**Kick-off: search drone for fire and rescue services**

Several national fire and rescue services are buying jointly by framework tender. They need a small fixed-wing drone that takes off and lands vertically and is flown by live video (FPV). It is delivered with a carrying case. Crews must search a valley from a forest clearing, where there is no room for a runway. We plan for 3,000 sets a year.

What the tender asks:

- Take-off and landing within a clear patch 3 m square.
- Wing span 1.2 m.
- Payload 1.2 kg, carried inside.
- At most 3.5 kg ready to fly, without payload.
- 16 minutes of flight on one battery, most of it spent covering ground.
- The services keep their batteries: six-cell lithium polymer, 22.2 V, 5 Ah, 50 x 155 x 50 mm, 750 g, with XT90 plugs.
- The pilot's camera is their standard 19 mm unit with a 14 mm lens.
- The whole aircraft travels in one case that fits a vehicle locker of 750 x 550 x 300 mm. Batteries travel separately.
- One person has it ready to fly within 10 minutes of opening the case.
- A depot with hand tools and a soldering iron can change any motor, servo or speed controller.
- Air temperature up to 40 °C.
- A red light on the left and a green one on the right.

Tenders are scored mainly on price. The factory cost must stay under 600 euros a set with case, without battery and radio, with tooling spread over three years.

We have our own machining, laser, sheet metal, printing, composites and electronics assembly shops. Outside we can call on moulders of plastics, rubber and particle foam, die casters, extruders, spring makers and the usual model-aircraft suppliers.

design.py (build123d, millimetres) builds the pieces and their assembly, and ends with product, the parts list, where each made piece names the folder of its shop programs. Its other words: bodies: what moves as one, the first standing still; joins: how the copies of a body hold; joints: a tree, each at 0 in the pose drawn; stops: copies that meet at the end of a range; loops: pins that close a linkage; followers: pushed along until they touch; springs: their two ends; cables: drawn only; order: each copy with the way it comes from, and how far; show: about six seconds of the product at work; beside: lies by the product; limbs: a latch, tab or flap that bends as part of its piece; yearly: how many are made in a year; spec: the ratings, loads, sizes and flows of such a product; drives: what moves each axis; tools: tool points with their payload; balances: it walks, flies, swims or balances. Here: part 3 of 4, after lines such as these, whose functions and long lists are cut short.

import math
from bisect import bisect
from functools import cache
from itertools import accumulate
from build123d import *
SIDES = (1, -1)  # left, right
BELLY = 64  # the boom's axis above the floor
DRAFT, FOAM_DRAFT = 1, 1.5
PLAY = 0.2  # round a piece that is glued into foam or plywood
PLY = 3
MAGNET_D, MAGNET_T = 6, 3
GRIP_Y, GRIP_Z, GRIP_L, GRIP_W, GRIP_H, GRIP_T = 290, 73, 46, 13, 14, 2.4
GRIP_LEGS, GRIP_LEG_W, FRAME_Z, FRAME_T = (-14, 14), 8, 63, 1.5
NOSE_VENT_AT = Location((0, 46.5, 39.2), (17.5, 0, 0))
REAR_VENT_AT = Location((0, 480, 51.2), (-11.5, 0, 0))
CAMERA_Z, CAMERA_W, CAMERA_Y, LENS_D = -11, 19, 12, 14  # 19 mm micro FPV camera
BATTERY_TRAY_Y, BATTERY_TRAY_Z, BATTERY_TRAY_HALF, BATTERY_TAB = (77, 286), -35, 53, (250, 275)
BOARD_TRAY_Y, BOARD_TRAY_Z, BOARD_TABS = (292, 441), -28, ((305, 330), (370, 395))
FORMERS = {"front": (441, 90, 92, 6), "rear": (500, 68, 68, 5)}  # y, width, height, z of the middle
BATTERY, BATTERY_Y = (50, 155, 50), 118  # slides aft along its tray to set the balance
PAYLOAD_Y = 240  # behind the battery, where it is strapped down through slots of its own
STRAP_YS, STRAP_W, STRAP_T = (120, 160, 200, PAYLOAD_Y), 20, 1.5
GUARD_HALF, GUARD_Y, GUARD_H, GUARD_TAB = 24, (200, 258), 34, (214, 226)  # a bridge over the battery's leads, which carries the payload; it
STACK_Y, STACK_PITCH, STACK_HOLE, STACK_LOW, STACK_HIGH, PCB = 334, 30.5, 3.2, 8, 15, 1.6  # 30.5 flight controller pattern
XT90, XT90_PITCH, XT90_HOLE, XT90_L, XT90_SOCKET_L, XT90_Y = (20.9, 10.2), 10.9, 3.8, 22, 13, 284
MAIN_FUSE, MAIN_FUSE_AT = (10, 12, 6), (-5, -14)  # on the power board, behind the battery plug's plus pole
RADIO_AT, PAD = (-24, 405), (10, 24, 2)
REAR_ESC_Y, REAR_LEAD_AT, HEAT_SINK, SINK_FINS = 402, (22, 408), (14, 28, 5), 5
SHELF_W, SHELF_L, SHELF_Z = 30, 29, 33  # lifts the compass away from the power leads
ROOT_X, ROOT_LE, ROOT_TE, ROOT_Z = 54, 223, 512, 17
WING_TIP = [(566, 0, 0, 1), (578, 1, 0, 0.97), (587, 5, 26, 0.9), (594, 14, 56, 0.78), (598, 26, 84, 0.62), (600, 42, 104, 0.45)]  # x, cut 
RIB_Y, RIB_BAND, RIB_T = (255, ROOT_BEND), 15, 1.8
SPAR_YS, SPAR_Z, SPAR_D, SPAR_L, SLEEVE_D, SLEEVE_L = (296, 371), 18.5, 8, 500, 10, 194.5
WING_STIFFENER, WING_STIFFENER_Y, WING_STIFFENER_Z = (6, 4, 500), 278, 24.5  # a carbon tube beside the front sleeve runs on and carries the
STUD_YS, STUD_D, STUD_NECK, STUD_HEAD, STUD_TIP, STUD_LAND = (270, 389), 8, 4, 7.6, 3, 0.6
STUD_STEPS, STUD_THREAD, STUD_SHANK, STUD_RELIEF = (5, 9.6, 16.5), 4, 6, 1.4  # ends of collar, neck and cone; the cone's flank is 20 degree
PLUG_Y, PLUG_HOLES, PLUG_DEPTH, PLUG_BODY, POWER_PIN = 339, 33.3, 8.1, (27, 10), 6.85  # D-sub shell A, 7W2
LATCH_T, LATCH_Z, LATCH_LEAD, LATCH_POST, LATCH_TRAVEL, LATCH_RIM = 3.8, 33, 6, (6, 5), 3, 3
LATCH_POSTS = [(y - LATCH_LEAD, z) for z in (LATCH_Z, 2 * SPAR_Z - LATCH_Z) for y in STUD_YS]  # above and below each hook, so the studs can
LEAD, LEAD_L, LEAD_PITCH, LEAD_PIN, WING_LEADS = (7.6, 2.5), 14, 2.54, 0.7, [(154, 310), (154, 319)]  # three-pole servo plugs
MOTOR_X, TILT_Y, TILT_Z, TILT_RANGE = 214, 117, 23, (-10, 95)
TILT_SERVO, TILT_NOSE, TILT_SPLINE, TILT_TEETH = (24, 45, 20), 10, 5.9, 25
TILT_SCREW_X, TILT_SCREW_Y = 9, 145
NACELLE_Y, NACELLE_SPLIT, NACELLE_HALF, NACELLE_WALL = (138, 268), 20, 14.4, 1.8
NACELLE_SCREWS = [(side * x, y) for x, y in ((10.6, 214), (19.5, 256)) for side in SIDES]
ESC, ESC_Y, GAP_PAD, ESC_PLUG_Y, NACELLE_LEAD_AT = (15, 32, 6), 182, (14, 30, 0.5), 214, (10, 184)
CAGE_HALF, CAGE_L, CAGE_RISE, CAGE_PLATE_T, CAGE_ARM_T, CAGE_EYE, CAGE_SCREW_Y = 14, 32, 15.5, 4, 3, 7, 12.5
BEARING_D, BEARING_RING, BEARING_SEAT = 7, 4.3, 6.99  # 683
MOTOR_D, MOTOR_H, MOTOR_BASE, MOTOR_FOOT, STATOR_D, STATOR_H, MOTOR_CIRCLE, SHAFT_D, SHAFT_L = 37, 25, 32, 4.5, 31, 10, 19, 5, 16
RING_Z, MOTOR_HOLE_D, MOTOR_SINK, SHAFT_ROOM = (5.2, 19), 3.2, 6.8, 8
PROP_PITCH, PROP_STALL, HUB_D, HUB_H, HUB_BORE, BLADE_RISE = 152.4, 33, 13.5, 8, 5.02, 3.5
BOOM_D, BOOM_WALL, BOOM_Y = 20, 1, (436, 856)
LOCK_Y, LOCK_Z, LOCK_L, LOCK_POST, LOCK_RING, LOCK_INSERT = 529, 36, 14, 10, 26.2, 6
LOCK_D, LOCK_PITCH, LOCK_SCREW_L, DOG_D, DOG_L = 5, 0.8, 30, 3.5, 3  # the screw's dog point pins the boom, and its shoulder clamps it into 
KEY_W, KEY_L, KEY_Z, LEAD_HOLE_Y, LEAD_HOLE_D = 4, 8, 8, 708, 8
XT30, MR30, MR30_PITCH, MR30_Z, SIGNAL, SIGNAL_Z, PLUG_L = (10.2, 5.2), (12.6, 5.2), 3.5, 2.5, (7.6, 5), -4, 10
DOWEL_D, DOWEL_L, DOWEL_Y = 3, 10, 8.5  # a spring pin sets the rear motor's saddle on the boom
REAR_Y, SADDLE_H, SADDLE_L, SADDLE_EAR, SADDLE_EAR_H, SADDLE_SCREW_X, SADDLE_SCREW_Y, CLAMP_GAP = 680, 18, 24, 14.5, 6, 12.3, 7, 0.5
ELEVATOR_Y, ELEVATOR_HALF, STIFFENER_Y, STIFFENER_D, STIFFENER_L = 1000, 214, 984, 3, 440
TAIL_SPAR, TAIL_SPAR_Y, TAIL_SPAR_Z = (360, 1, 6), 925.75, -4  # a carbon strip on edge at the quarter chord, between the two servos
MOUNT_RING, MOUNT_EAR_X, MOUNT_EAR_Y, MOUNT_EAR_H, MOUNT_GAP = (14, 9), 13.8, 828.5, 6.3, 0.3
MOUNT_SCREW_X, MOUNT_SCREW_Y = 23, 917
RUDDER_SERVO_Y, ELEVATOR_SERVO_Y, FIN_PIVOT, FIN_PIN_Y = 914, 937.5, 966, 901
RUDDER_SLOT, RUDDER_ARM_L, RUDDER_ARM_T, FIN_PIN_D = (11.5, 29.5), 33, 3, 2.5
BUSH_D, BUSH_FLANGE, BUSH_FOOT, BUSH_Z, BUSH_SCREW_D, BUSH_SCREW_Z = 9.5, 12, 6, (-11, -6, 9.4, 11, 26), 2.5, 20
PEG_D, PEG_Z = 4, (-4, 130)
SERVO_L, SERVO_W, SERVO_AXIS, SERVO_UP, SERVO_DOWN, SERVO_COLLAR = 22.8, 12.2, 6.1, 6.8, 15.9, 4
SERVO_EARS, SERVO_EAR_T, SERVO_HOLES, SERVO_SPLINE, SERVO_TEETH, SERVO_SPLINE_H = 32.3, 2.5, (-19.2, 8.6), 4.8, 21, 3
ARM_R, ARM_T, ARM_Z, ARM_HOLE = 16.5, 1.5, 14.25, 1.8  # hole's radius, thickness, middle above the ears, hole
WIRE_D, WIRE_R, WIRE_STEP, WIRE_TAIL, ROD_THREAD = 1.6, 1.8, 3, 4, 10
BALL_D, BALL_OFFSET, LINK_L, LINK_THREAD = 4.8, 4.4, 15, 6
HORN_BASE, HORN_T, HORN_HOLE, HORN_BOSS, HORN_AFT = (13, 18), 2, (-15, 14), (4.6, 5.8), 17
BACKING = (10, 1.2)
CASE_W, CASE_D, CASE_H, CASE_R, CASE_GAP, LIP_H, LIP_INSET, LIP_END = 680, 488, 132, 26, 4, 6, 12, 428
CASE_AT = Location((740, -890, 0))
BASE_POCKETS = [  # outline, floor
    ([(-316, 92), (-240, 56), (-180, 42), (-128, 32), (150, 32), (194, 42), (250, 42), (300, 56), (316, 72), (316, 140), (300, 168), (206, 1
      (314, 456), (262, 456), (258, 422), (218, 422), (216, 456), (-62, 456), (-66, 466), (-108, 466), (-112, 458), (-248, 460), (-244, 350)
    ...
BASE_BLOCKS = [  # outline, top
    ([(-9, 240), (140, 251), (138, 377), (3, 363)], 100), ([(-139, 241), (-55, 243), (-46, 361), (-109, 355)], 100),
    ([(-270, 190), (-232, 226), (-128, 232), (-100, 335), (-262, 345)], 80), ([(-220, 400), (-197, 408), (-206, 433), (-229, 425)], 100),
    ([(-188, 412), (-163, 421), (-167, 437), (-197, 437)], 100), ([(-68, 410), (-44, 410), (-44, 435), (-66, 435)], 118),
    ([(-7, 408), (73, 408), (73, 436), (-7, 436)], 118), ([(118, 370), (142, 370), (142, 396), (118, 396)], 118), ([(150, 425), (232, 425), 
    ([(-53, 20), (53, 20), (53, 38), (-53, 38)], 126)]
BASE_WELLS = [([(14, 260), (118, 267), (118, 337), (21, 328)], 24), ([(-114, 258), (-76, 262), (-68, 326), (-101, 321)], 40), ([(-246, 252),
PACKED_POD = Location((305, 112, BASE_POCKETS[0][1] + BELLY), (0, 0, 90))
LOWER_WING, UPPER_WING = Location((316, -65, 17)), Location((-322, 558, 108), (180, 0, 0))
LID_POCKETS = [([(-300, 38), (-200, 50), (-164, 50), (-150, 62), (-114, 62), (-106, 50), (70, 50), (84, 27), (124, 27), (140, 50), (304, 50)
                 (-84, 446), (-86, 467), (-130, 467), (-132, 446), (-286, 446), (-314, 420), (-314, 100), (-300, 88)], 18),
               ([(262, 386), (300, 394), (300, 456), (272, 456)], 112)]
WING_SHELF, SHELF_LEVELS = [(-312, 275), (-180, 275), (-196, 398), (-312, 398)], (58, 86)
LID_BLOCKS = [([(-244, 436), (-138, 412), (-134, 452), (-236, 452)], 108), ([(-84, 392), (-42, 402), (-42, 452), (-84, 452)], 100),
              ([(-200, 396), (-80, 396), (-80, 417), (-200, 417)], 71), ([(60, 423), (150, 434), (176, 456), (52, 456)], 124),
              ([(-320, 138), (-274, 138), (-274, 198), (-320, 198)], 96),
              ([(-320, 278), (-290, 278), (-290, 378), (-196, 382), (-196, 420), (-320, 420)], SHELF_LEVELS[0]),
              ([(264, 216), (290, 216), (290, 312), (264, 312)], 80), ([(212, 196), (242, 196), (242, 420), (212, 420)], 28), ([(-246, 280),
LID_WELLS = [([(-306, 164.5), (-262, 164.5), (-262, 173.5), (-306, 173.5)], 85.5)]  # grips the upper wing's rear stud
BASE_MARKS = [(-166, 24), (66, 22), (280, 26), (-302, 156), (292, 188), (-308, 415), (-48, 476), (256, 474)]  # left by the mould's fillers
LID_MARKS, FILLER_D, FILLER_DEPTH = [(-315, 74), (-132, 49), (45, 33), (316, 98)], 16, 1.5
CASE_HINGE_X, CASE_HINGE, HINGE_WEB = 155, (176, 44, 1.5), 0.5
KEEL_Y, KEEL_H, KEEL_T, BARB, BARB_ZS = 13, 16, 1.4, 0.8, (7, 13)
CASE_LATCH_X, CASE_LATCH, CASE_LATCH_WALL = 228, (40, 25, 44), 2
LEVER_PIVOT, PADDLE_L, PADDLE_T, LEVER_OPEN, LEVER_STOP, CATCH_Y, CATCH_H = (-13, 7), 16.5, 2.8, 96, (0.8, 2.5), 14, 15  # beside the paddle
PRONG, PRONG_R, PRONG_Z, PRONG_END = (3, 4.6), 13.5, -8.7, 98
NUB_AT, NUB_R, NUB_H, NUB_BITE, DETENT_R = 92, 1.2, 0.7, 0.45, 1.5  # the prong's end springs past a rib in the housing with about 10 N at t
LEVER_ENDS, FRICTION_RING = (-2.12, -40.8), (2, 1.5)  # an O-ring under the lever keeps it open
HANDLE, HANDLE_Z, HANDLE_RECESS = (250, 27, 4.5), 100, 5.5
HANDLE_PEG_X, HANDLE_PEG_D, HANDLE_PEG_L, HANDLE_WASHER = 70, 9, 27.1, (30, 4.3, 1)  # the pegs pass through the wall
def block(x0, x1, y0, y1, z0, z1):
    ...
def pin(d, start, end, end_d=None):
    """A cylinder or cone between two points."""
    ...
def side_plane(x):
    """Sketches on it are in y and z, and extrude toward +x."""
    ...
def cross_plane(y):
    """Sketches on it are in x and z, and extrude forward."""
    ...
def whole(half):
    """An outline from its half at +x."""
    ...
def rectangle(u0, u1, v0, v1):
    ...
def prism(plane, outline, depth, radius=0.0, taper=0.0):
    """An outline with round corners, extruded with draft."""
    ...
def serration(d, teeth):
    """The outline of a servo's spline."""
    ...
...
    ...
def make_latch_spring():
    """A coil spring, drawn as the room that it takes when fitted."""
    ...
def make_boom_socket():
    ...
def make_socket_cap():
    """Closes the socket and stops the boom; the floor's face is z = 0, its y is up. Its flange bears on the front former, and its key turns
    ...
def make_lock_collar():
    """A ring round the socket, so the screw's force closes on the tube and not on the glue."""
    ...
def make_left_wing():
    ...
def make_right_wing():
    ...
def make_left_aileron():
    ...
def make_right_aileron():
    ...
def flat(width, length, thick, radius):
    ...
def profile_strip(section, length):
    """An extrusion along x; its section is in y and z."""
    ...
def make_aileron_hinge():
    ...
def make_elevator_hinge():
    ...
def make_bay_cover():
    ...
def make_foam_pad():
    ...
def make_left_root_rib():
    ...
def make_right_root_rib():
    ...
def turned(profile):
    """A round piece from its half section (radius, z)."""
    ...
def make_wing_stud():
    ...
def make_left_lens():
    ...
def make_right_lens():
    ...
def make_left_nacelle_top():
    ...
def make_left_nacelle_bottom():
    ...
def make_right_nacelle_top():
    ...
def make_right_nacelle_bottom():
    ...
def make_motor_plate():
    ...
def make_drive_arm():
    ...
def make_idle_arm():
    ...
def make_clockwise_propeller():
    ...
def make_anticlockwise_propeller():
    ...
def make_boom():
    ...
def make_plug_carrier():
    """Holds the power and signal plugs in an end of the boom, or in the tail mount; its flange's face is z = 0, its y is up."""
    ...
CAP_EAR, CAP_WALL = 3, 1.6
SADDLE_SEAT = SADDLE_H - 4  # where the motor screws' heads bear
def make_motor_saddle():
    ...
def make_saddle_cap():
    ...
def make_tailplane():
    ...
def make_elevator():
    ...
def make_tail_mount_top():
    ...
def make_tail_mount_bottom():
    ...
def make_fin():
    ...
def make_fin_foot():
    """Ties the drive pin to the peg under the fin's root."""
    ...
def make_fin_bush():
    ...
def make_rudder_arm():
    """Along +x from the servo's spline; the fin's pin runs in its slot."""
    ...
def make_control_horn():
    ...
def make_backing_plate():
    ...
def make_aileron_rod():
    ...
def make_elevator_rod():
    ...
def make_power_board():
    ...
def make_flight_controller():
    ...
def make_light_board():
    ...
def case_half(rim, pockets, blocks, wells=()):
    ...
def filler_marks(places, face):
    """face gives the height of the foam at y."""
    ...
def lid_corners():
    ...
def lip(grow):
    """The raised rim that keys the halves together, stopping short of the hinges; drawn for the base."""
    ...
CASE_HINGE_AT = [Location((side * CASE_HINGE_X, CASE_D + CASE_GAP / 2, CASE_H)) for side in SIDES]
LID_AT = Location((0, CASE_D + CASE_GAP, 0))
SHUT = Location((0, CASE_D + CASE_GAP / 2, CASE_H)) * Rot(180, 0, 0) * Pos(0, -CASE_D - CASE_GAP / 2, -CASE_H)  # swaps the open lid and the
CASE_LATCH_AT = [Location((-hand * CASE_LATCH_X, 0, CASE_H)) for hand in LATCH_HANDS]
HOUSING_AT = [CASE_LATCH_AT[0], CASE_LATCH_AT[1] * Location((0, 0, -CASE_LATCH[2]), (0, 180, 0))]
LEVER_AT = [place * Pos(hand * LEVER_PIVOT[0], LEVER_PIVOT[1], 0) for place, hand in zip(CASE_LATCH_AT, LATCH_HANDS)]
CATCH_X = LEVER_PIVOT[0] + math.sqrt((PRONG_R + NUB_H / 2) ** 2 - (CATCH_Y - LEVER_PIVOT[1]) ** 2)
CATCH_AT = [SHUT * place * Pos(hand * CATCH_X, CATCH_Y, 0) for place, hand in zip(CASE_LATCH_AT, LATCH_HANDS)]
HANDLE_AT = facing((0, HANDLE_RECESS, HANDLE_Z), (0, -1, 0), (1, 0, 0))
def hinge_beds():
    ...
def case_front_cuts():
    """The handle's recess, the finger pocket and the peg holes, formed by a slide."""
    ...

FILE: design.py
def make_case_base():
    width, depth, height = CASE_LATCH
    with BuildPart() as base:
        add(case_half(lambda: add(lip(0)), BASE_POCKETS, BASE_BLOCKS, BASE_WELLS))
        add([*hinge_beds(), case_front_cuts()], mode=Mode.SUBTRACT)
        for place in CASE_LATCH_AT:
            add([place * block(-width / 2, width / 2, -5, depth, -height, 1), place * block(-width / 2 - 4, width / 2 + 4, -5, depth + 6, 0, 20)], mode=Mode.SUBTRACT)
        add(filler_marks(BASE_MARKS, lambda y: CASE_H + LIP_H * (y < LIP_END)), mode=Mode.SUBTRACT)
    return base.part


def make_case_lid():
    own = LID_AT.inverse()
    with BuildPart() as lid:
        add(case_half(lambda: add(own * SHUT * lip(0.6), mode=Mode.SUBTRACT), LID_POCKETS, LID_BLOCKS, LID_WELLS))
        add([*(own * bed for bed in hinge_beds()), *lid_corners(), *filler_marks(LID_MARKS, lambda y: CASE_H - (LIP_H + 0.6) * (y > CASE_D - LIP_END))], mode=Mode.SUBTRACT)
        for module in (own * SHUT * PACKED_POD * pod(), LOWER_WING * mirrored(wing_panel(ROOT_X, WING_TIP[0][0])), UPPER_WING * wing_skin()):
            add(module, mode=Mode.SUBTRACT)
        for place in CATCH_AT:  # pads for the catches
            add(own * place * prism(Plane.XY.offset(LIP_H + 2), rectangle(-17, 17, -9, 11), -LIP_H - 2, 3, FOAM_DRAFT))
            add([own * place * block(-12.2, 12.2, -5.2, 5.2, -1, 1.5), own * place * block(-9, 9, -1.6, 1.6, 0, 20)], mode=Mode.SUBTRACT)
    return lid.part


def make_wing_shelf():
    """Glued into the lid: the lower wing's tip goes under it, and the upper wing's root lies on it."""
    bottom, top = SHELF_LEVELS
    with BuildPart() as shelf:
        add(prism(Plane.XY.offset(bottom), WING_SHELF, top - bottom, 5, DRAFT))
        add(UPPER_WING * wing_panel(0, MOTOR_X, 0.5), mode=Mode.SUBTRACT)
    return shelf.part


def case_hinge_section():
    _, width, thick = CASE_HINGE
    flank = [point for z in BARB_ZS for point in ((KEEL_T / 2, -z), (KEEL_T / 2 + BARB, -z), (KEEL_T / 2, -z - 3))][:-1] + [(0.3, -thick - KEEL_H)]
    keel = whole([(KEEL_T / 2, -thick), *flank])
    return whole([(width / 2, 0), (width / 2, -thick), *((KEEL_Y + y, z) for y, z in keel), (1.9, -thick), (0.75, -HINGE_WEB)])


def make_case_hinge():
    """A living hinge; its two keels are pushed into slots in the foam, which closes behind their barbs."""
    return profile_strip(case_hinge_section(), CASE_HINGE[0])


def on_arc(radius, degrees):
    return radius * math.cos(math.radians(degrees)), radius * math.sin(math.radians(degrees))


def loop_slots():
    """The lid's loop drops through the upper one; the other latch's housing lies upside down."""
    _, depth, height = CASE_LATCH
    reach = CASE_LATCH_WALL + 0.3
    return [block(CATCH_X - 6.5, CATCH_X + 6.5, CATCH_Y - 2, depth + 30, z - reach, z + reach) for z in (0, -height)]


def latch_housing_blank():
    (width, depth, height), wall, (x, y) = CASE_LATCH, CASE_LATCH_WALL, LEVER_PIVOT
    outer = PRONG_R + PRONG[0] / 2
    lead = math.degrees(math.sqrt((NUB_R + DETENT_R) ** 2 - (NUB_R + DETENT_R - NUB_BITE) ** 2) / outer)
    rib_x, rib_y = on_arc(outer + NUB_H - NUB_BITE + DETENT_R, NUB_AT - lead)
    stop = y - PADDLE_T * (LEVER_STOP[0] - x) / PADDLE_L
    with BuildPart() as housing:
        add(prism(cross_plane(0), rectangle(-width / 2, width / 2, -height, 0), -depth, 2, 0.6))
        add(prism(cross_plane(0), rectangle(wall - width / 2, width / 2 - wall, wall - height, -wall), wall - depth, 1, 0.6), mode=Mode.SUBTRACT)
        add(pin(2 * DETENT_R, (x + rib_x, y + rib_y, -1), (x + rib_x, y + rib_y, 1 - height)) & block(-width, width, 0, depth - 1, -height, 0))
        add(prism(cross_plane(depth - 1), rectangle(*LEVER_STOP, -height / 2 - 4, -height / 2 + 4), depth - 1 - stop, taper=0.6))  # a rib behind the paddle stops the shut lever
        add(loop_slots(), mode=Mode.SUBTRACT)
    return housing.part


def make_latch_housing():
    with BuildPart() as housing:
        add(latch_housing_blank())
        with Locations((*LEVER_PIVOT, 0)):
            Hole(1, CASE_LATCH[2])
    return housing.part


@cache
def make_latch_lever():
    """Turns about z; its curved prong passes through the lid's loop, and its end snaps shut."""
    height, (thick, high) = CASE_LATCH[2], PRONG
    with BuildPart() as lever:
        for end in LEVER_ENDS:
            add(pin(6, (0, 0, PRONG_Z), (0, 0, end), 6 - 0.02 * abs(end - PRONG_Z)))
            add(prism(Plane.XY.offset(PRONG_Z), [(0, -PADDLE_T), (PADDLE_L, -2 * PADDLE_T), (PADDLE_L, -PADDLE_T), (0, 0)], end - PRONG_Z, taper=0.6))
        with BuildSketch(Plane.XY.offset(PRONG_Z)):
            Circle(PRONG_R + thick / 2)
            Circle(PRONG_R - thick / 2, mode=Mode.SUBTRACT)
            Polygon((0, 0), (30, -7), (30, 30), on_arc(30, PRONG_END), align=None, mode=Mode.INTERSECT)
            with Locations(on_arc(PRONG_R + thick / 2 + NUB_H - NUB_R, NUB_AT)):
                Circle(NUB_R)
        extrude(amount=high / 2, both=True)
        add(prism(cross_plane(20), [(-3, PRONG_Z - 0.8), (4, PRONG_Z - high / 2), (-3, PRONG_Z - high / 2)], 12), mode=Mode.SUBTRACT)  # a ramp draws the lid down
        Hole(1.1, height)
        for end in LEVER_ENDS:
            add(pin(2.2, (0, 0, -height / 2 + math.copysign(4, end + height / 2)), (0, 0, end), 2.5), mode=Mode.SUBTRACT)
    return lever.part


def make_right_latch_lever():
    return mirrored(make_latch_lever())


def make_case_catch():
    """Drawn as with the lid shut: the loop hangs below z = 0, the blade stands in the lid's foam."""
    with BuildPart() as catch:
        with BuildSketch(cross_plane(0)) as outline:
            Polygon(*whole([(5.5, -CATCH_H), (5.5, 0.5), (9, 0.5), (9, 19)]), align=None)
            fillet(outline.vertices().group_by(Axis.Y)[0], 4)
            with Locations((0, PRONG_Z - PRONG[1] / 2 - 0.3)):
                RectangleRounded(7.4, 7, 1.2, align=(Align.CENTER, Align.MIN), mode=Mode.SUBTRACT)
        extrude(amount=1.5, both=True)
        add(Rot(0, 0, 90) * base_plate(10, 24))
    return catch.part


def make_case_handle():
    length, width, thick = HANDLE
    with BuildPart() as handle:
        with BuildSketch():
            SlotOverall(length, width)
        extrude(amount=thick, taper=DRAFT)
        fillet(handle.edges().group_by(Axis.Z)[-1], 1.5)
        for x in (-HANDLE_PEG_X, HANDLE_PEG_X):
            add(pin(HANDLE_PEG_D, (x, 0, 0), (x, 0, -HANDLE_PEG_L), HANDLE_PEG_D - 0.5))
            add(pin(3.4, (x, 0, -HANDLE_PEG_L), (x, 0, 0), 2.9), mode=Mode.SUBTRACT)
    return handle.part


# ---------------------------------------------------------------- bought parts

def screw(d, length, kind):
    head, high = {"cap": (1.5 * d + 0.8 + 0.2 * (d == 3), d), "button": (1.9 * d, 0.55 * d), "tapping": (1.9 * d, 0.83 * d), "sunk": (2.24 * d, 0), "set": (d, 0)}[kind]
    tip = [(0, -length), (0.2, -length), (d / 2, 0.8 * d - length)] if kind == "tapping" else [(0, -length), (0.38 * d, -length), (d / 2, 0.12 * d - length)]
    top = {"cap": [(d / 2, 0), (head / 2, 0), (head / 2, high - 0.2), (head / 2 - 0.2, high)], "sunk": [(d / 2, -0.62 * d), (head / 2, 0)], "set": [(d / 2, 0)]}.get(
        kind, [(d / 2, 0), (head / 2, 0), (head / 2, 0.3 * high), (0.4 * head, 0.75 * high), (0.24 * head, high)])
    with BuildPart() as bolt:
        add(turned([*tip, *top, (0, high)]))
        with BuildSketch(Plane.XY.offset(high)):
            RegularPolygon((0.28 if kind == "set" else 0.38) * d, 6)
        extrude(amount=-0.42 * d, mode=Mode.SUBTRACT)
    return bolt.part


def hexagon(flats, bore, height):
    with BuildPart() as nut:
        with BuildSketch():
            RegularPolygon(flats / 2, 6, major_radius=False)
            Circle(bore / 2, mode=Mode.SUBTRACT)
        extrude(amount=height)
    return nut.part


def lock_nut(flats, d, body, height):
    with BuildPart() as nut:
        add(hexagon(flats, d, body))
        add(turned([(d / 2, body), (0.47 * flats, body), (0.4 * flats, height), (d / 2, height)]))
    return nut.part


def o_ring(bore, cord):
    with BuildPart() as ring:
        Torus((bore + cord) / 2, cord / 2)
    return ring.part


def make_heat_sink():
    width, length, height = HEAT_SINK
    with BuildPart() as sink:
        Box(width, length, 1, align=(Align.CENTER, Align.CENTER, Align.MIN))
        with GridLocations((width - 0.8) / (SINK_FINS - 1), 1, SINK_FINS, 1):
            Box(0.8, length, height, align=(Align.CENTER, Align.CENTER, Align.MIN))
    return sink.part


def make_upper_standoff():
    """A soft bobbin between two threaded steel ends keeps the rotors' shaking from the gyro."""
    with BuildPart() as standoff:
        add(pin(6, (0, 0, 0), (0, 0, STACK_HIGH)))
        add(pin(3, (0, 0, -4), (0, 0, 0)))
        with Locations((0, 0, STACK_HIGH)):
            Hole(1.5, 5)
    return standoff.part


def rod(d, length):
    with BuildPart() as stock:
        Cylinder(d / 2, length, align=(Align.CENTER, Align.CENTER, Align.MIN))
    return stock.part


def make_insert(d, length):
    with BuildPart() as insert:
        with BuildSketch():
            Circle(d / 2 + 0.5)
            Circle(d / 2, mode=Mode.SUBTRACT)
        extrude(amount=-length)
    return insert.part


def make_thumb_screw():
    with BuildPart() as knob:
        add(pin(LOCK_D, (0, 0, 0), (0, 0, DOG_L - LOCK_SCREW_L)))
        add(pin(DOG_D, (0, 0, 0), (0, 0, -LOCK_SCREW_L)))
        add(pin(8, (0, 0, 0), (0, 0, 7), 6.5))
        add(prism(side_plane(-1.5), [(-4, 1), (4, 1), (7, 8), (-7, 8)], 3, 1))
    return knob.part


def make_motor_base():
    with BuildPart() as base:
        with BuildSketch():
            Circle(MOTOR_BASE / 2)
            with PolarLocations(MOTOR_BASE / 2, 4):
                Circle(5.5, mode=Mode.SUBTRACT)
            with Locations(*MOTOR_HOLES):
                Circle(1.5, mode=Mode.SUBTRACT)
        extrude(amount=MOTOR_FOOT)
        add(pin(13, (0, 0, 0), (0, 0, MOTOR_H - 3.5)))  # the bearing tube
        Hole(SHAFT_D / 2 + 0.05)
        for z in (0, MOTOR_H - 7.5):
            add(pin(11, (0, 0, z), (0, 0, z + 4)), mode=Mode.SUBTRACT)
    return base.part

def make_motor_windings():
    middle = (MOTOR_FOOT + MOTOR_H - 3) / 2
    with BuildPart() as stator:
        with Locations((0, 0, middle)):
            Cylinder(STATOR_D / 2, STATOR_H)
            Cylinder(STATOR_D / 2 - 1.5, STATOR_H + 5.5)
            Cylinder(6.5, MOTOR_H, mode=Mode.SUBTRACT)
            with PolarLocations(13, 12):
                Box(9, 1.2, MOTOR_H, mode=Mode.SUBTRACT)
    return stator.part


def make_motor_bell():
    """The propeller's seat is serrated, and the nut clamps the hub onto it; drawn smooth"""
    rim, inside = MOTOR_D / 2, STATOR_D / 2 + 0.25
    with BuildPart() as bell:
        add(turned([(0, 0.5), (SHAFT_D / 2, 0.5), (SHAFT_D / 2, MOTOR_H - 3), (inside, MOTOR_H - 3), (inside, RING_Z[1]), (rim, RING_Z[1]), (rim, MOTOR_H - 4), (rim - 2, MOTOR_H - 1.5),
                    (7, MOTOR_H - 1), (7, MOTOR_H), (SHAFT_D / 2, MOTOR_H), (SHAFT_D / 2, MOTOR_H + SHAFT_L - 0.5), (2, MOTOR_H + SHAFT_L), (0, MOTOR_H + SHAFT_L)]))
        with BuildSketch(Plane.XY.offset(MOTOR_H - 3.2)), PolarLocations(11.8, 6):  # air windows between six spokes
            Trapezoid(12, 7, 62, rotation=90)
        extrude(amount=4, mode=Mode.SUBTRACT)
    return bell.part


def make_magnet_ring():
    return tube(MOTOR_D, STATOR_D + 0.5, RING_Z[1] - RING_Z[0])


def make_servo_case():
    middle = SERVO_AXIS - SERVO_L / 2
    with BuildPart() as case:
        with BuildSketch(Plane.XY.offset(-SERVO_DOWN)), Locations((middle, 0)):
            RectangleRounded(SERVO_L, SERVO_W, 0.6)
        extrude(amount=SERVO_DOWN + SERVO_UP)
        with BuildSketch():
            with Locations((middle, 0)):
                RectangleRounded(SERVO_EARS, SERVO_W, 1)
            with Locations(*[(x, 0) for x in SERVO_HOLES]):
                Circle(1.15, mode=Mode.SUBTRACT)
        extrude(amount=SERVO_EAR_T)
        with BuildSketch(Plane.XY.offset(SERVO_UP)):
            Circle(5.8)
            with Locations((-6.6, 0)):
                Circle(2.8)
        extrude(amount=SERVO_COLLAR)
        with Locations((0, 0, SERVO_UP + SERVO_COLLAR)):
            Hole(SERVO_SPLINE / 2 + 0.05, 4)
    return case.part


def splined_output(d, teeth, foot, length, thread):
    """A servo's output shaft: the spline stands on z = foot."""
    with BuildPart() as output:
        add(pin(d, (0, 0, foot - 4), (0, 0, foot)))
        with BuildSketch(Plane.XY.offset(foot)):
            Polygon(*serration(d, teeth), align=None)
        extrude(amount=length)
        with Locations((0, 0, foot + length)):
            Hole(thread / 2, 6)
    return output.part


def make_servo_output():
    return splined_output(SERVO_SPLINE, SERVO_TEETH, SERVO_UP + SERVO_COLLAR + 0.2, SERVO_SPLINE_H - 0.2, 2)


def make_servo_arm():
    """Along +x; its hub sits on the spline."""
    seat = SERVO_UP + SERVO_COLLAR + SERVO_SPLINE_H
    with BuildPart() as arm:
        add(pin(7.2, (0, 0, seat - 2.5), (0, 0, ARM_Z + ARM_T / 2)))
        with BuildSketch(Plane.XY.offset(ARM_Z - ARM_T / 2)):
            Polygon((0, -3.4), (ARM_R, -2.2), (ARM_R, 2.2), (0, 3.4), align=None)
            with Locations((ARM_R, 0)):
                Circle(2.2)
                Circle(ARM_HOLE / 2, mode=Mode.SUBTRACT)
        extrude(amount=ARM_T)
        add(pin(SERVO_SPLINE, (0, 0, seat - 3), (0, 0, seat)), mode=Mode.SUBTRACT)
        Hole(1.1)
    return arm.part


def make_tilt_servo_case():
    """Metal case; the spline is at +x, the boss for the idle bearing at -x."""
    width, length, height = TILT_SERVO
    with BuildPart() as case:
        with BuildSketch(side_plane(0)) as outline:
            Polygon(*rectangle(-TILT_NOSE, length - TILT_NOSE, -height / 2, height / 2), align=None)
            chamfer(outline.vertices().group_by(Axis.X)[0], 2)
        extrude(amount=width / 2, both=True)
        add(pin(15, (0.4 - CAGE_HALF, 0, 0), (CAGE_HALF - 0.4, 0, 0)))
        add(pin(BEARING_RING, (-CAGE_HALF, 0, 0), (0, 0, 0)))
        add([pin(TILT_SPLINE + 0.1, (CAGE_HALF - 4, 0, 0), (CAGE_HALF, 0, 0)), pin(3, (-CAGE_HALF, 0, 0), (7 - CAGE_HALF, 0, 0))], mode=Mode.SUBTRACT)
        with Locations(*[facing((x * TILT_SCREW_X, TILT_SCREW_Y - TILT_Y, z * height / 2), (0, 0, z)) for x in SIDES for z in SIDES]):
            Hole(1, 5)
    return case.part


def make_tilt_servo_output():
    return splined_output(TILT_SPLINE, TILT_TEETH, CAGE_HALF, CAGE_ARM_T, 3)


def make_link_ball():
    """Its centre is the origin; the collar at -z bears on the horn."""
    with BuildPart() as ball:
        Sphere(BALL_D / 2)
        add(pin(3, (0, 0, HORN_T / 2 - BALL_OFFSET), (0, 0, 2.4)))
        Hole(1.02)
    return ball.part


def make_ball_link():
    """The eye round the origin, the shank toward -x."""
    with BuildPart() as link:
        Cylinder(3.6, 2.4)
        add(pin(2.4, (-3, 0, 0), (-6, 0, 0), 3.6))
        add(pin(3.6, (-6, 0, 0), (-LINK_L, 0, 0)))
        Sphere(BALL_D / 2 + 0.03, mode=Mode.SUBTRACT)
        add(pin(WIRE_D, (-LINK_L, 0, 0), (LINK_THREAD + 1.5 - LINK_L, 0, 0)), mode=Mode.SUBTRACT)
    return link.part


def d_sub(male):
    """Its flange lies on z = 0 to 0.8, the mating side above it."""
    with BuildPart() as plug:
        with BuildSketch():
            RectangleRounded(39.1, 12.5, 1.5)
            with GridLocations(PLUG_HOLES, 1, 2, 1):
                Circle(1.52, mode=Mode.SUBTRACT)
        extrude(amount=0.8)
        with BuildSketch():
            RectangleRounded(*PLUG_BODY, 2)
        extrude(amount=-4.5)
        with BuildSketch(Plane.XY.offset(0.8)):
            RectangleRounded(*((26.2, 9.4, 2.6) if male else (24.9, 8.1, 2)))
            if male:
                RectangleRounded(25.2, 8.4, 2.1, mode=Mode.SUBTRACT)
        extrude(amount=6)
        with BuildSketch(Plane.XY.offset(0.8)):
            with GridLocations(2 * POWER_PIN, 1, 2, 1):
                Circle(1.8 if male else 1.85)
            for y, count in ((1.42, 2), (-1.42, 3)):
                with Locations((0, -y if male else y)), GridLocations(2.77, 1, count, 1):
                    Circle(0.5 if male else 0.55)
        extrude(amount=5.5 if male else 6, mode=Mode.ADD if male else Mode.SUBTRACT)
    return plug.part


def inline_plug(size, pins, pin_d, male, length=PLUG_L, play=0.06, radius=0.6, reach=5):
    """Its mating face is z = 0, its body above."""
    with BuildPart() as plug:
        with BuildSketch():
            RectangleRounded(*size, radius)
        extrude(amount=length)
        with BuildSketch(), GridLocations(*pins):
            Circle((pin_d + play * (not male)) / 2)
        extrude(amount=-reach if male else reach + 1, mode=Mode.ADD if male else Mode.SUBTRACT)
    return plug.part


def signal_plug(male):
    """Its pins are shorter than the power plug's, which lead; two servo plugs go onto their rear ends."""
    pins = (LEAD_PITCH, LEAD_PITCH, 3, 2)
    with BuildPart() as plug:
        add(inline_plug(SIGNAL, pins, LEAD_PIN, male, reach=4))
        if male:
            with BuildSketch(Plane.XY.offset(PLUG_L)), GridLocations(*pins):
                Circle(LEAD_PIN / 2)
            extrude(amount=5)
    return plug.part


def lead_plug(male):
    return inline_plug(LEAD, (LEAD_PITCH, 1, 3, 1), LEAD_PIN, male, LEAD_L, -0.02, 0.3)


def make_grommet():
    """Rubber, drawn as it sits in the boom's wall."""
    outer = BOOM_D / 2
    with BuildPart() as grommet:
        with BuildSketch(Plane.XZ):
            Circle(outer + 0.8)
            Circle(outer - BOOM_WALL - 0.8, mode=Mode.SUBTRACT)
        extrude(amount=LEAD_HOLE_D, both=True)
        add(pin(LEAD_HOLE_D + 2, (0, 0, 0), (0, 0, BOOM_D)), mode=Mode.INTERSECT)
        add(facing((0, -10, 0), (0, 1, 0)) * tube(BOOM_D, BOOM_D - 2 * BOOM_WALL, 20) - pin(LEAD_HOLE_D, (0, 0, 0), (0, 0, BOOM_D)), mode=Mode.SUBTRACT)
        Hole(LEAD_HOLE_D / 2 - 1)
    return grommet.part


def make_camera():
    """It looks toward -y; the side screws are on the x axis."""
    with BuildPart() as camera:
        with Locations((0, 2, 0)):
            Box(CAMERA_W, 12, CAMERA_W)
        fillet(camera.edges().filter_by(Axis.Y), 2)
        add(pin(LENS_D, (0, 0, 0), (0, -CAMERA_Y - 3.5, 0)))
        add(pin(8, (0, -CAMERA_Y - 3.5, 0), (0, -CAMERA_Y - 2, 0), 5), mode=Mode.SUBTRACT)
        with Locations(*[facing((side * CAMERA_W / 2, 0, 0), (side, 0, 0)) for side in SIDES]):
            Hole(1, 4)
    return camera.part


def brick(width, length, height, radius):
    with BuildPart() as unit:
        Box(width, length, height, align=(Align.CENTER, Align.CENTER, Align.MIN))
        fillet(unit.edges().filter_by(Axis.Y), radius)
    return unit.part


def make_strap(height):
    """Round the battery tray and what stands that high on it."""
    width = BATTERY[0]
    with BuildPart() as strap:
        with BuildSketch(Plane.XZ), Locations((0, (height - PLY) / 2)):
            RectangleRounded(width + 2 * STRAP_T, height + PLY + 2 * STRAP_T, 2)
            RectangleRounded(width, height + PLY, 0.5, mode=Mode.SUBTRACT)
        extrude(amount=STRAP_W / 2, both=True)
    return strap.part


# ---------------------------------------------------------------- assembly

STAND = Location((0, 0, BELLY))
UP, DOWN, FORE, AFT, LEFT, RIGHT = (0, 0, 1), (0, 0, -1), (0, -1, 0), (0, 1, 0), (1, 0, 0), (-1, 0, 0)
MOTOR_AT = [*both(TILT * Pos(0, 0, CAGE_RISE + CAGE_PLATE_T)), Location((0, REAR_Y, SADDLE_H))]
PROP_AT = [place * Pos(0, 0, MOTOR_H) for place in MOTOR_AT]
CARRIER_AT = [facing((0, y, 0), (0, way, 0), (-way, 0, 0)) for y, way in ((BOOM_Y[0], -1), (BOOM_Y[0], 1), (BOOM_Y[1], -1), (BOOM_Y[1], 1))]  # fuselage, boom's front, boom's rear, tail
TILT_SERVO_AT = [TILT, Location((-MOTOR_X, TILT_Y, TILT_Z), (0, 180, 0))]
SERVO_AT = [*both(AILERON_SERVO), ELEVATOR_SERVO, RUDDER_SERVO]
ARM_AT = [*both(AILERON_ARM), ELEVATOR_ARM]
BALL_AT = [*both(AILERON_BALL), ELEVATOR_BALL]
ROD_AT = [*both(AILERON_ROD), ELEVATOR_ROD]
BACKING_AT = [*both(AILERON_BACKING, symmetric="x"), ELEVATOR_BACKING]
RUDDER_ARM_AT = Location((0, RUDDER_SERVO_Y, TAIL_SERVO_Z + SERVO_UP + SERVO_COLLAR + 0.2), (0, 0, -90))
ESC_ROOF = TILT_Z + TILT_SERVO[2] / 2
HANDLE_PEG_ENDS = [HANDLE_AT * Pos(side * HANDLE_PEG_X, 0, -HANDLE_PEG_L) * Rot(180, 0, 0) for side in SIDES]
BATTERY_Z = BATTERY_TRAY_Z + PLY
XT90_Z = POWER_Z + PCB + XT90[1] / 2
ESC_AT = [*both(Location((MOTOR_X, ESC_Y, ESC_ROOF - GAP_PAD[2] - ESC[2]))), Location((0, REAR_ESC_Y, TRAY_TOP + PAD[2]))]
# Inline plugs: each place is a mating face, with z toward the half that is taped down
ESC_PLUG_AT = [*both(facing((MOTOR_X, ESC_PLUG_Y, ESC_ROOF - XT30[1] / 2), AFT, LEFT), symmetric="x"), facing((*REAR_LEAD_AT, TRAY_TOP + XT30[1] / 2), FORE, LEFT)]
LEFT_LEADS = [*(facing((MOTOR_X + side * NACELLE_LEAD_AT[0], NACELLE_LEAD_AT[1], ESC_ROOF - LEAD[0] / 2), AFT, UP) for side in SIDES),  # tilt servo, speed controller
              *(facing((x, y, BAY_TOPS[0] - LEAD[1] / 2), RIGHT, AFT) for x, y in WING_LEADS)]  # light, aileron servo
SIGNAL_PLUG_AT = [place * Pos(0, SIGNAL_Z, 0) for place in CARRIER_AT[::3]]
LEAD_PLUG_AT = [*(place * Rot(180, 0, 0) for place in both(*LEFT_LEADS)), *(place * Pos(0, side * LEAD_PITCH / 2, PLUG_L) for place in SIGNAL_PLUG_AT for side in SIDES)]
LOCK_HEAD_Z = BOOM_D / 2 - DOG_L + LOCK_SCREW_L
CAMERA_AT = Location((0, CAMERA_Y + 4.1, CAMERA_Z))
FLIP = Rot(180, 0, 0)


def flown(piece, places):
    return [STAND * place * piece for place in places]


def on_tilt(x, y=0.0, z=0.0, way=LEFT):
    """A place on the left tilt axis, with its z along the span and its y up."""
    return TILT * facing((x, y, z), way, (0, way[0], 0))


if __name__ == "__main__":
    tapping_short, tapping_long, washer_m3 = screw(2.2, 6.5, "tapping"), screw(2.2, 9.5, "tapping"), tube(7, 3.2, 0.5)
    carbon_sleeve, standoff_screw = tube(SLEEVE_D, SPAR_D + 0.1, SLEEVE_L), screw(3, 6, "button")
    assembly = Compound(children=[
        STAND * make_left_shell(),  # Left shell-1
        STAND * make_right_shell(),  # Right shell-1
        STAND * make_nose(),  # Nose-1
        STAND * make_main_hatch(),  # Main hatch-1
        STAND * make_rear_hatch(),  # Rear hatch-1
        STAND * Location((0, GRIP_Y, GRIP_Z)) * make_hatch_grip(),  # Hatch grip-1
        STAND * Location((0, GRIP_Y, FRAME_Z)) * make_hatch_frame(),  # Hatch frame-1
        *flown(rod(MAGNET_D, MAGNET_T), [Location((x, y, z - MAGNET_T)) for x, y, z in MAGNETS]),  # Sill magnet
        *flown(rod(MAGNET_D, MAGNET_T), [Location(seat) for seat in MAGNETS]),  # Hatch magnet
        STAND * NOSE_VENT_AT * make_nose_vent(),  # Nose vent-1
        STAND * REAR_VENT_AT * make_rear_vent(),  # Rear vent-1
        STAND * make_camera_plate(),  # Camera plate-1
        STAND * CAMERA_AT * make_camera(),  # Camera-1
        *flown(screw(2, 5, "cap"), both(CAMERA_AT * facing((CAMERA_W / 2 + 1.85, 0, 0), LEFT))),  # Camera screw
        *flown(make_side_plate(), [Location((x, 0, 0)) for x in (SEAT_X - PLY, -SEAT_X)]),  # Side plate
        STAND * Location((0, 0, BATTERY_TRAY_Z)) * make_battery_tray(),  # Battery tray-1
        STAND * Location((0, 0, BOARD_TRAY_Z)) * make_board_tray(),  # Board tray-1
        STAND * Location((0, FORMERS["front"][0], 0)) * make_front_former(),  # Front former-1
        STAND * Location((0, FORMERS["rear"][0], 0)) * make_rear_former(),  # Rear former-1
        STAND * Location((0, FORMERS["front"][0], SHELF_Z)) * make_receiver_shelf(),  # Receiver shelf-1
        STAND * make_left_seat_plate(),  # Left seat plate-1
        STAND * make_right_seat_plate(),  # Right seat plate-1
        *flown(make_wing_latch(), [Location((side * (LATCH_X + LATCH_T / 2), 0, 0)) for side in SIDES]),  # Wing latch
        *flown(make_latch_spring(), both(facing((LATCH_X + LATCH_T / 2, LATCH_POSTS[0][0] + LATCH_POST[0] / 2 + 0.05, LATCH_Z), AFT))),  # Latch spring
        *flown(washer_m3, both(*[facing((LATCH_X - PLAY, y, z), RIGHT) for y, z in LATCH_POSTS])),  # Latch washer
        *flown(tapping_short, both(*[facing((LATCH_X - PLAY - 0.5, y, z), RIGHT) for y, z in LATCH_POSTS])),  # Latch screw
        *flown(d_sub(False), both(facing((ROOT_X, PLUG_Y, SPAR_Z), LEFT, AFT))),  # Wing socket
        *flown(tapping_short, both(*[facing((ROOT_X + 0.8, y, SPAR_Z), LEFT) for y in PLUG_SCREW_YS])),  # Socket screw
        STAND * make_boom_socket(),  # Boom socket-1
        STAND * Location((0, LOCK_Y, 0)) * make_lock_collar(),  # Lock collar-1
        STAND * Location((0, LOCK_Y, LOCK_Z)) * make_insert(LOCK_D, LOCK_INSERT),  # Lock insert-1
        STAND * Location((0, LOCK_Y, LOCK_HEAD_Z)) * make_thumb_screw(),  # Boom lock screw-1
        STAND * CARRIER_AT[1] * make_socket_cap(),  # Socket cap-1
        *flown(make_plug_carrier(), CARRIER_AT[1:]),  # Plug carrier
        STAND * CARRIER_AT[0] * Pos(0, MR30_Z, 0) * inline_plug(MR30, (MR30_PITCH, 1, 3, 1), 2, True, radius=2),  # Boom power plug-1
        STAND * CARRIER_AT[1] * Pos(0, MR30_Z, 0) * inline_plug(MR30, (MR30_PITCH, 1, 3, 1), 2, False, radius=2),  # Boom power socket-1
        *flown(signal_plug(True), SIGNAL_PLUG_AT),  # Signal plug
        *flown(signal_plug(False), [place * Pos(0, SIGNAL_Z, 0) for place in CARRIER_AT[1:3]]),  # Signal socket
        *flown(lead_plug(True), both(*LEFT_LEADS)),  # Lead socket
        *flown(lead_plug(False), LEAD_PLUG_AT),  # Lead plug
        *flown(inline_plug(XT30, (5, 1, 2, 1), 2, False, play=-0.04), ESC_PLUG_AT),  # Controller socket
        *flown(inline_plug(XT30, (5, 1, 2, 1), 2, True), [place * FLIP for place in ESC_PLUG_AT]),  # Controller plug
        *flown(tube(SPAR_D, SPAR_D - 2, SPAR_L), [facing((-SPAR_L / 2, y, SPAR_Z), LEFT) for y in SPAR_YS]),  # Wing spar
        STAND * Location((0, BATTERY_Y, BATTERY_Z)) * brick(*BATTERY, 3),  # Battery-1
        *flown(make_strap(BATTERY[2]), [Location((0, y, BATTERY_Z)) for y in STRAP_YS[:2]]),  # Battery strap
        STAND * Location((0, 0, BATTERY_Z + GUARD_H - PLY)) * make_guard_top(),  # Guard top-1
        *flown(make_guard_cheek(), [Location((x, 0, BATTERY_Z)) for x in (GUARD_HALF - PLY, -GUARD_HALF)]),  # Guard cheek
        STAND * Location((0, PAYLOAD_Y, BATTERY_Z)) * make_strap(GUARD_H),  # Payload strap-1
        STAND * facing((0, XT90_Y, XT90_Z), AFT, LEFT) * inline_plug(XT90, (XT90_PITCH, 1, 2, 1), 4.5, True, XT90_L),  # Battery plug-1
        STAND * facing((0, XT90_Y, XT90_Z), FORE, LEFT) * inline_plug(XT90, (XT90_PITCH, 1, 2, 1), 4.5, False, XT90_SOCKET_L, -0.04),  # Battery socket-1
        *flown(hexagon(5.5, 3, STACK_LOW), [Location((x, STACK_Y + y, TRAY_TOP)) for x, y in STACK_HOLES]),  # Lower standoff
        *flown(make_upper_standoff(), [Location((x, STACK_Y + y, POWER_Z + PCB)) for x, y in STACK_HOLES]),  # Upper standoff
        *flown(standoff_screw, [facing((x, STACK_Y + y, BOARD_TRAY_Z), DOWN) for x, y in STACK_HOLES]),  # Tray screw
        *flown(screw(3, 5, "button"), [Location((x, STACK_Y + y, CONTROLLER_Z + PCB)) for x, y in STACK_HOLES]),  # Board screw
        STAND * Location((0, STACK_Y, POWER_Z)) * make_power_board(),  # Power board-1
        STAND * Location((MAIN_FUSE_AT[0], STACK_Y + MAIN_FUSE_AT[1], POWER_Z + PCB)) * flat(*MAIN_FUSE, 1),  # Main fuse-1
        STAND * Location((0, STACK_Y, CONTROLLER_Z)) * make_flight_controller(),  # Flight controller-1
        STAND * SATELLITE_AT * Pos(0, 0, PAD[2]) * brick(25, 25, 9, 1),  # Satellite receiver-1
        STAND * Location((*RADIO_AT, TRAY_TOP + PAD[2])) * brick(12, 24, 4, 1),  # Radio receiver-1
        *flown(make_foam_pad(), [ESC_AT[2] * Pos(0, 0, -PAD[2]), SATELLITE_AT, Location((*RADIO_AT, TRAY_TOP))]),  # Foam pad
        *flown(flat(*GAP_PAD, 1), [place * Pos(0, 0, ESC[2]) for place in ESC_AT[:2]]),  # Thermal pad
        *flown(brick(*ESC, 1), ESC_AT),  # Speed controller
        STAND * ESC_AT[2] * Pos(0, 0, ESC[2]) * make_heat_sink(),  # Heat sink-1
        STAND * make_left_wing(),  # Left wing-1
        STAND * make_right_wing(),  # Right wing-1
        STAND * make_left_aileron(),  # Left aileron-1
        STAND * make_right_aileron(),  # Right aileron-1
        *flown(make_aileron_hinge(), both(AILERON_HINGE * Pos(AILERON_L / 2, 0, 0), symmetric="x")),  # Aileron hinge
        *flown(make_bay_cover(), both(*COVER_PLACES)),  # Bay cover
        *flown(carbon_sleeve, both(*[facing((ROOT_X + RIB_T, y, SPAR_Z), LEFT) for y in SPAR_YS])),  # Spar sleeve
        *flown(tube(*WING_STIFFENER), both(facing((ROOT_X + RIB_T, WING_STIFFENER_Y, WING_STIFFENER_Z), LEFT))),  # Wing stiffener
        STAND * make_left_root_rib(),  # Left root rib-1
        STAND * make_right_root_rib(),  # Right root rib-1
        *flown(make_insert(STUD_THREAD, STUD_SHANK), both(*[facing((ROOT_X, y, SPAR_Z), RIGHT) for y in STUD_YS])),  # Stud insert
        *flown(make_wing_stud(), both(*[facing((ROOT_X, y, SPAR_Z), RIGHT) for y in STUD_YS])),  # Wing stud
        *flown(d_sub(True), both(facing((ROOT_X + PLUG_DEPTH, PLUG_Y, SPAR_Z), RIGHT, AFT))),  # Wing plug
        *flown(tapping_short, both(*[facing((ROOT_X + PLUG_DEPTH - 0.8, y, SPAR_Z), RIGHT) for y in PLUG_SCREW_YS])),  # Plug screw
        STAND * make_left_lens(),  # Left lens-1
        STAND * make_right_lens(),  # Right lens-1
        STAND * LIGHT_AT * make_light_board(),  # Red light board-1
        STAND * opposite(LIGHT_AT, "x") * make_light_board(),  # Green light board-1
        STAND * make_left_nacelle_top(),  # Left nacelle top-1
        STAND * make_right_nacelle_top(),  # Right nacelle top-1
        STAND * make_left_nacelle_bottom(),  # Left nacelle bottom-1
        STAND * make_right_nacelle_bottom(),  # Right nacelle bottom-1
        *flown(tapping_long, both(*[facing((MOTOR_X + x, y, NACELLE_SPLIT - 1.5), DOWN) for x, y in NACELLE_SCREWS])),  # Nacelle screw
        *flown(make_tilt_servo_case(), TILT_SERVO_AT),  # Tilt servo case
        *flown(make_tilt_servo_output(), both(on_tilt(0), symmetric="x")),  # Tilt servo output
        *flown(screw(2, 6, "cap"), both(*[facing((MOTOR_X + x * TILT_SCREW_X, TILT_SCREW_Y, TILT_Z + z * (TILT_SERVO[2] / 2 + NACELLE_WALL)), (0, 0, z)) for z in SIDES for x in SIDES])),  # Tilt servo screw
        *flown(make_drive_arm(), both(on_tilt(CAGE_HALF), symmetric="x")),  # Drive arm
        *flown(make_idle_arm(), both(on_tilt(-CAGE_HALF, way=RIGHT), symmetric="x")),  # Idle arm
        *flown(washer_m3, both(on_tilt(CAGE_HALF + CAGE_ARM_T))),  # Spline washer
        *flown(screw(3, 6, "button"), both(on_tilt(CAGE_HALF + CAGE_ARM_T + 0.5))),  # Spline screw
        *flown(tube(BEARING_RING, 3, CAGE_ARM_T), both(on_tilt(-CAGE_HALF, way=RIGHT))),  # Idle bearing inner ring
        *flown(tube(BEARING_D, BEARING_RING + 0.35, CAGE_ARM_T), both(on_tilt(-CAGE_HALF, way=RIGHT))),  # Idle bearing outer ring
        *flown(tube(BEARING_RING, 3.05, 0.3), both(on_tilt(-CAGE_HALF - CAGE_ARM_T, way=RIGHT))),  # Bearing shim
        *flown(screw(3, 8, "button"), both(on_tilt(-CAGE_HALF - CAGE_ARM_T - 0.3, way=RIGHT))),  # Pivot screw
        *flown(make_motor_plate(), both(TILT * Pos(0, 0, CAGE_RISE))),  # Motor plate
        *flown(screw(2, 8, "cap"), both(*[on_tilt(x * (CAGE_HALF + CAGE_ARM_T), y * CAGE_SCREW_Y, CAGE_RISE + CAGE_PLATE_T / 2, (x, 0, 0)) for x in SIDES for y in SIDES])),  # Cage screw
        *flown(make_motor_base(), MOTOR_AT),  # Motor base
        *flown(make_motor_windings(), MOTOR_AT),  # Motor windings
        *flown(make_motor_bell(), MOTOR_AT),  # Motor bell
        *flown(make_magnet_ring(), [place * Pos(0, 0, RING_Z[0]) for place in MOTOR_AT]),  # Magnet ring
        *flown(screw(3, 8, "sunk"), [place * facing((x, y, -CAGE_PLATE_T), DOWN) for place in MOTOR_AT[:2] for x, y in MOTOR_HOLES]),  # Front motor screw
        *flown(make_clockwise_propeller(), PROP_AT[::2]),  # Clockwise propeller
        STAND * PROP_AT[1] * make_anticlockwise_propeller(),  # Anticlockwise propeller-1
        *flown(lock_nut(8, SHAFT_D, 4.7, 6.2), [place * Pos(0, 0, HUB_H) for place in PROP_AT]),  # Propeller nut
        *flown(make_servo_case(), SERVO_AT),  # Servo case
        *flown(make_servo_output(), [*SERVO_AT[:3], Location(RUDDER_SERVO.position, RUDDER_ARM_AT.orientation)]),  # Servo output
        *flown(make_servo_arm(), ARM_AT),  # Servo arm
        *flown(screw(2, 5, "cap"), [*[place * Pos(0, 0, ARM_Z + ARM_T / 2) for place in ARM_AT], RUDDER_ARM_AT * Pos(0, 0, RUDDER_ARM_T + 0.3)]),  # Arm screw
        *flown(make_aileron_rod(), ROD_AT[:2]),  # Aileron rod
        STAND * ELEVATOR_ROD * make_elevator_rod(),  # Elevator rod-1
        *flown(make_ball_link(), [facing(ball.position, Plane(rod_at).x_dir.cross(Plane(ball).z_dir.cross(Plane(rod_at).x_dir)), Plane(rod_at).x_dir) for ball, rod_at in zip(BALL_AT, ROD_AT)]),  # Ball link
        *flown(make_link_ball(), BALL_AT),  # Link ball
        *flown(screw(2, 10, "cap"), [place * Pos(0, 0, BALL_D / 2) for place in BALL_AT]),  # Link screw
        *flown(lock_nut(4, 2, 1.6, 2.2), [place * Pos(0, 0, -BALL_OFFSET - HORN_T / 2) * FLIP for place in BALL_AT]),  # Link nut
        *flown(make_control_horn(), [*both(AILERON_HORN, symmetric="x"), ELEVATOR_HORN]),  # Control horn
        *flown(make_backing_plate(), BACKING_AT),  # Backing plate
        *flown(screw(2.2, 13, "tapping"), [place * Pos(0, 0, -BACKING[1]) * FLIP for place in BACKING_AT[:2]]),  # Aileron horn screw
        STAND * ELEVATOR_BACKING * Pos(0, 0, -BACKING[1]) * FLIP * tapping_short,  # Elevator horn screw-1
        STAND * make_boom(),  # Boom-1
        STAND * Location((0, LEAD_HOLE_Y, 0)) * make_grommet(),  # Lead grommet-1
        STAND * Location((0, REAR_Y, 0)) * make_motor_saddle(),  # Motor saddle-1
        STAND * Location((0, REAR_Y + DOWEL_Y, SADDLE_H - 0.5 - DOWEL_L)) * tube(DOWEL_D, 1.8, DOWEL_L),  # Saddle pin-1
        STAND * Location((0, REAR_Y, 0)) * make_saddle_cap(),  # Saddle cap-1
        *flown(screw(3, 8, "button"), [facing((x, REAR_Y + y, SADDLE_SEAT), DOWN) for x, y in MOTOR_HOLES]),  # Rear motor screw
        *flown(screw(2, 8, "cap"), [facing((x, REAR_Y + y, -CLAMP_GAP - CAP_EAR), DOWN) for x, y in SADDLE_HOLES]),  # Saddle screw
        STAND * make_tailplane(),  # Tailplane-1
        STAND * facing((-STIFFENER_L / 2, STIFFENER_Y, -2), LEFT) * rod(STIFFENER_D, STIFFENER_L),  # Tail stiffener-1
        STAND * Location((0, TAIL_SPAR_Y, TAIL_SPAR_Z)) * flat(*TAIL_SPAR, 0.1),  # Tail spar-1
        STAND * make_elevator(),  # Elevator-1
        STAND * ELEVATOR_HINGE * Pos(ELEVATOR_HALF, 0, 0) * make_elevator_hinge(),  # Elevator hinge-1
        STAND * make_tail_mount_top(),  # Tail mount top-1
        STAND * make_tail_mount_bottom(),  # Tail mount bottom-1
        *flown(tapping_long, [Location((0, y, TAIL_SERVO_Z + SERVO_EAR_T)) for y in TAIL_EAR_YS]),  # Servo screw
        *flown(tapping_short, both(facing((MOUNT_SCREW_X, MOUNT_SCREW_Y, -3.5), DOWN))),  # Mount screw
        *flown(make_insert(2.5, 4), both(Location((MOUNT_EAR_X, MOUNT_EAR_Y, MOUNT_EAR_H)))),  # Clamp insert
        *flown(screw(2.5, 10, "cap"), both(facing((MOUNT_EAR_X, MOUNT_EAR_Y, -4), DOWN))),  # Tail clamp screw
        STAND * RUDDER_ARM_AT * make_rudder_arm(),  # Rudder arm-1
        STAND * RUDDER_ARM_AT * Pos(0, 0, RUDDER_ARM_T) * tube(5, 2.2, 0.3),  # Arm washer-1
        STAND * Location((0, FIN_PIVOT, 0)) * make_fin_bush(),  # Fin bush-1
        STAND * facing((0, FIN_PIVOT + PEG_D / 2 + 3, BUSH_SCREW_Z), AFT) * screw(BUSH_SCREW_D, 3, "set"),  # Fin set screw-1
        STAND * make_fin(),  # Fin-1

        STAND * make_fin_foot(),  # Fin foot-1
        STAND * Location((0, FIN_PIVOT, PEG_Z[0])) * rod(PEG_D, PEG_Z[1] - PEG_Z[0]),  # Fin peg-1
        STAND * Location((0, FIN_PIN_Y, RUDDER_ARM_AT.position.Z)) * rod(FIN_PIN_D, 16),  # Fin drive pin-1
        CASE_AT * make_case_base(),  # Case base-1
        CASE_AT * LID_AT * make_case_lid(),  # Case lid-1
        CASE_AT * LID_AT * make_wing_shelf(),  # Wing shelf-1
        *[CASE_AT * place * hinge for hinge in [make_case_hinge()] for place in CASE_HINGE_AT],  # Case hinge
        *[CASE_AT * place * housing for housing in [make_latch_housing()] for place in HOUSING_AT],  # Latch housing
        CASE_AT * LEVER_AT[0] * make_latch_lever(),  # Latch lever-1
        CASE_AT * LEVER_AT[1] * make_right_latch_lever(),  # Right latch lever-1
        *[CASE_AT * place * Pos(0, 0, -CASE_LATCH[2] + 0.5) * rod(2, CASE_LATCH[2] - 1) for place in LEVER_AT],  # Lever pin
        *[CASE_AT * place * Pos(0, 0, (LEVER_ENDS[1] - CASE_LATCH[2] + CASE_LATCH_WALL) / 2) * o_ring(*FRICTION_RING) for place in LEVER_AT],  # Friction ring
        *[CASE_AT * place * catch for catch in [make_case_catch()] for place in CATCH_AT],  # Case catch
        CASE_AT * HANDLE_AT * make_case_handle(),  # Case handle-1
        *[CASE_AT * place * tube(*HANDLE_WASHER) for place in HANDLE_PEG_ENDS],  # Handle washer
        *[CASE_AT * place * Pos(0, 0, HANDLE_WASHER[2]) * screw(4.2, 16, "tapping") for place in HANDLE_PEG_ENDS],  # Handle screw
    ])


# ---------------------------------------------------------------- product

def at(place):
    """A point of the airframe, in the product's frame."""
    x, y, z = place.position if isinstance(place, Location) else place
    return [round(x, 3), round(y, 3), round(z + BELLY, 3)]


def way(place, axis="z_dir"):
    return [round(v, 5) for v in getattr(Plane(place), axis)]


def in_case(place):
    return [round(v, 3) for v in (CASE_AT * place).position]


def copies(name, first, last=None):
    return [f"{name}-{k}" for k in range(first, (last or first) + 1)]


def put(names, source=None, travel=30, **words):
    names = [names] if isinstance(names, str) else list(names)
    return {"put": names, **({"from": list(source), "travel": travel} if source else {}), **words}


def group(name, *steps):
    return {"group": name, "steps": list(steps)}


def made(name, material, finish, folder=None, **words):
    return {name: {"folder": folder or name.lower().replace(" ", "_"), "material": material, "finish": finish, **words}}


def bought(name, what, finish=None, material=None, grams=None, **words):
    return {name: {"bought": what, **{key: value for key, value in (("finish", finish), ("material", material), ("grams", grams)) if value}, **words}}


def thread(male, d, start, end):
    return {"male": male, "d": d, "pitch": {1.6: 0.35, 2: 0.4, 2.5: 0.45, 3: 0.5, 4: 0.7, 5: 0.8}[d], "from": list(start), "to": list(end)}


FOAM, CASE_FOAM, BLACK, STEEL = "#424244 plastic", "#343436 plastic", "#242426 plastic", "blackened steel"
ANODISED, RED, NYLON, ALUMINIUM = "black anodised", "#c8202a anodised", "PA6-GF30", "aluminium 6061-T6"
MOTOR_KV, YELLOW, CARBON = 640, "#f0a818 plastic", "#1c1c1e plastic"
MOTOR = f"brushless outrunner motor 3110, {MOTOR_KV} KV, 0.11 ohm, 25.2 V, 20 A lasting and 30 A peak, shaft 5"
SERVO = "digital hobby servo micro 13 g, metal gears, potentiometer, 6 V, 0.3 N m, 0.8 A stalled"
TILT_UNIT = "digital tilt servo, metal case and gears, potentiometer, 6 V, 1.5 N m, 3 A stalled"
LINK = "ball link 4.8 mm, M1.6"

pieces = {}
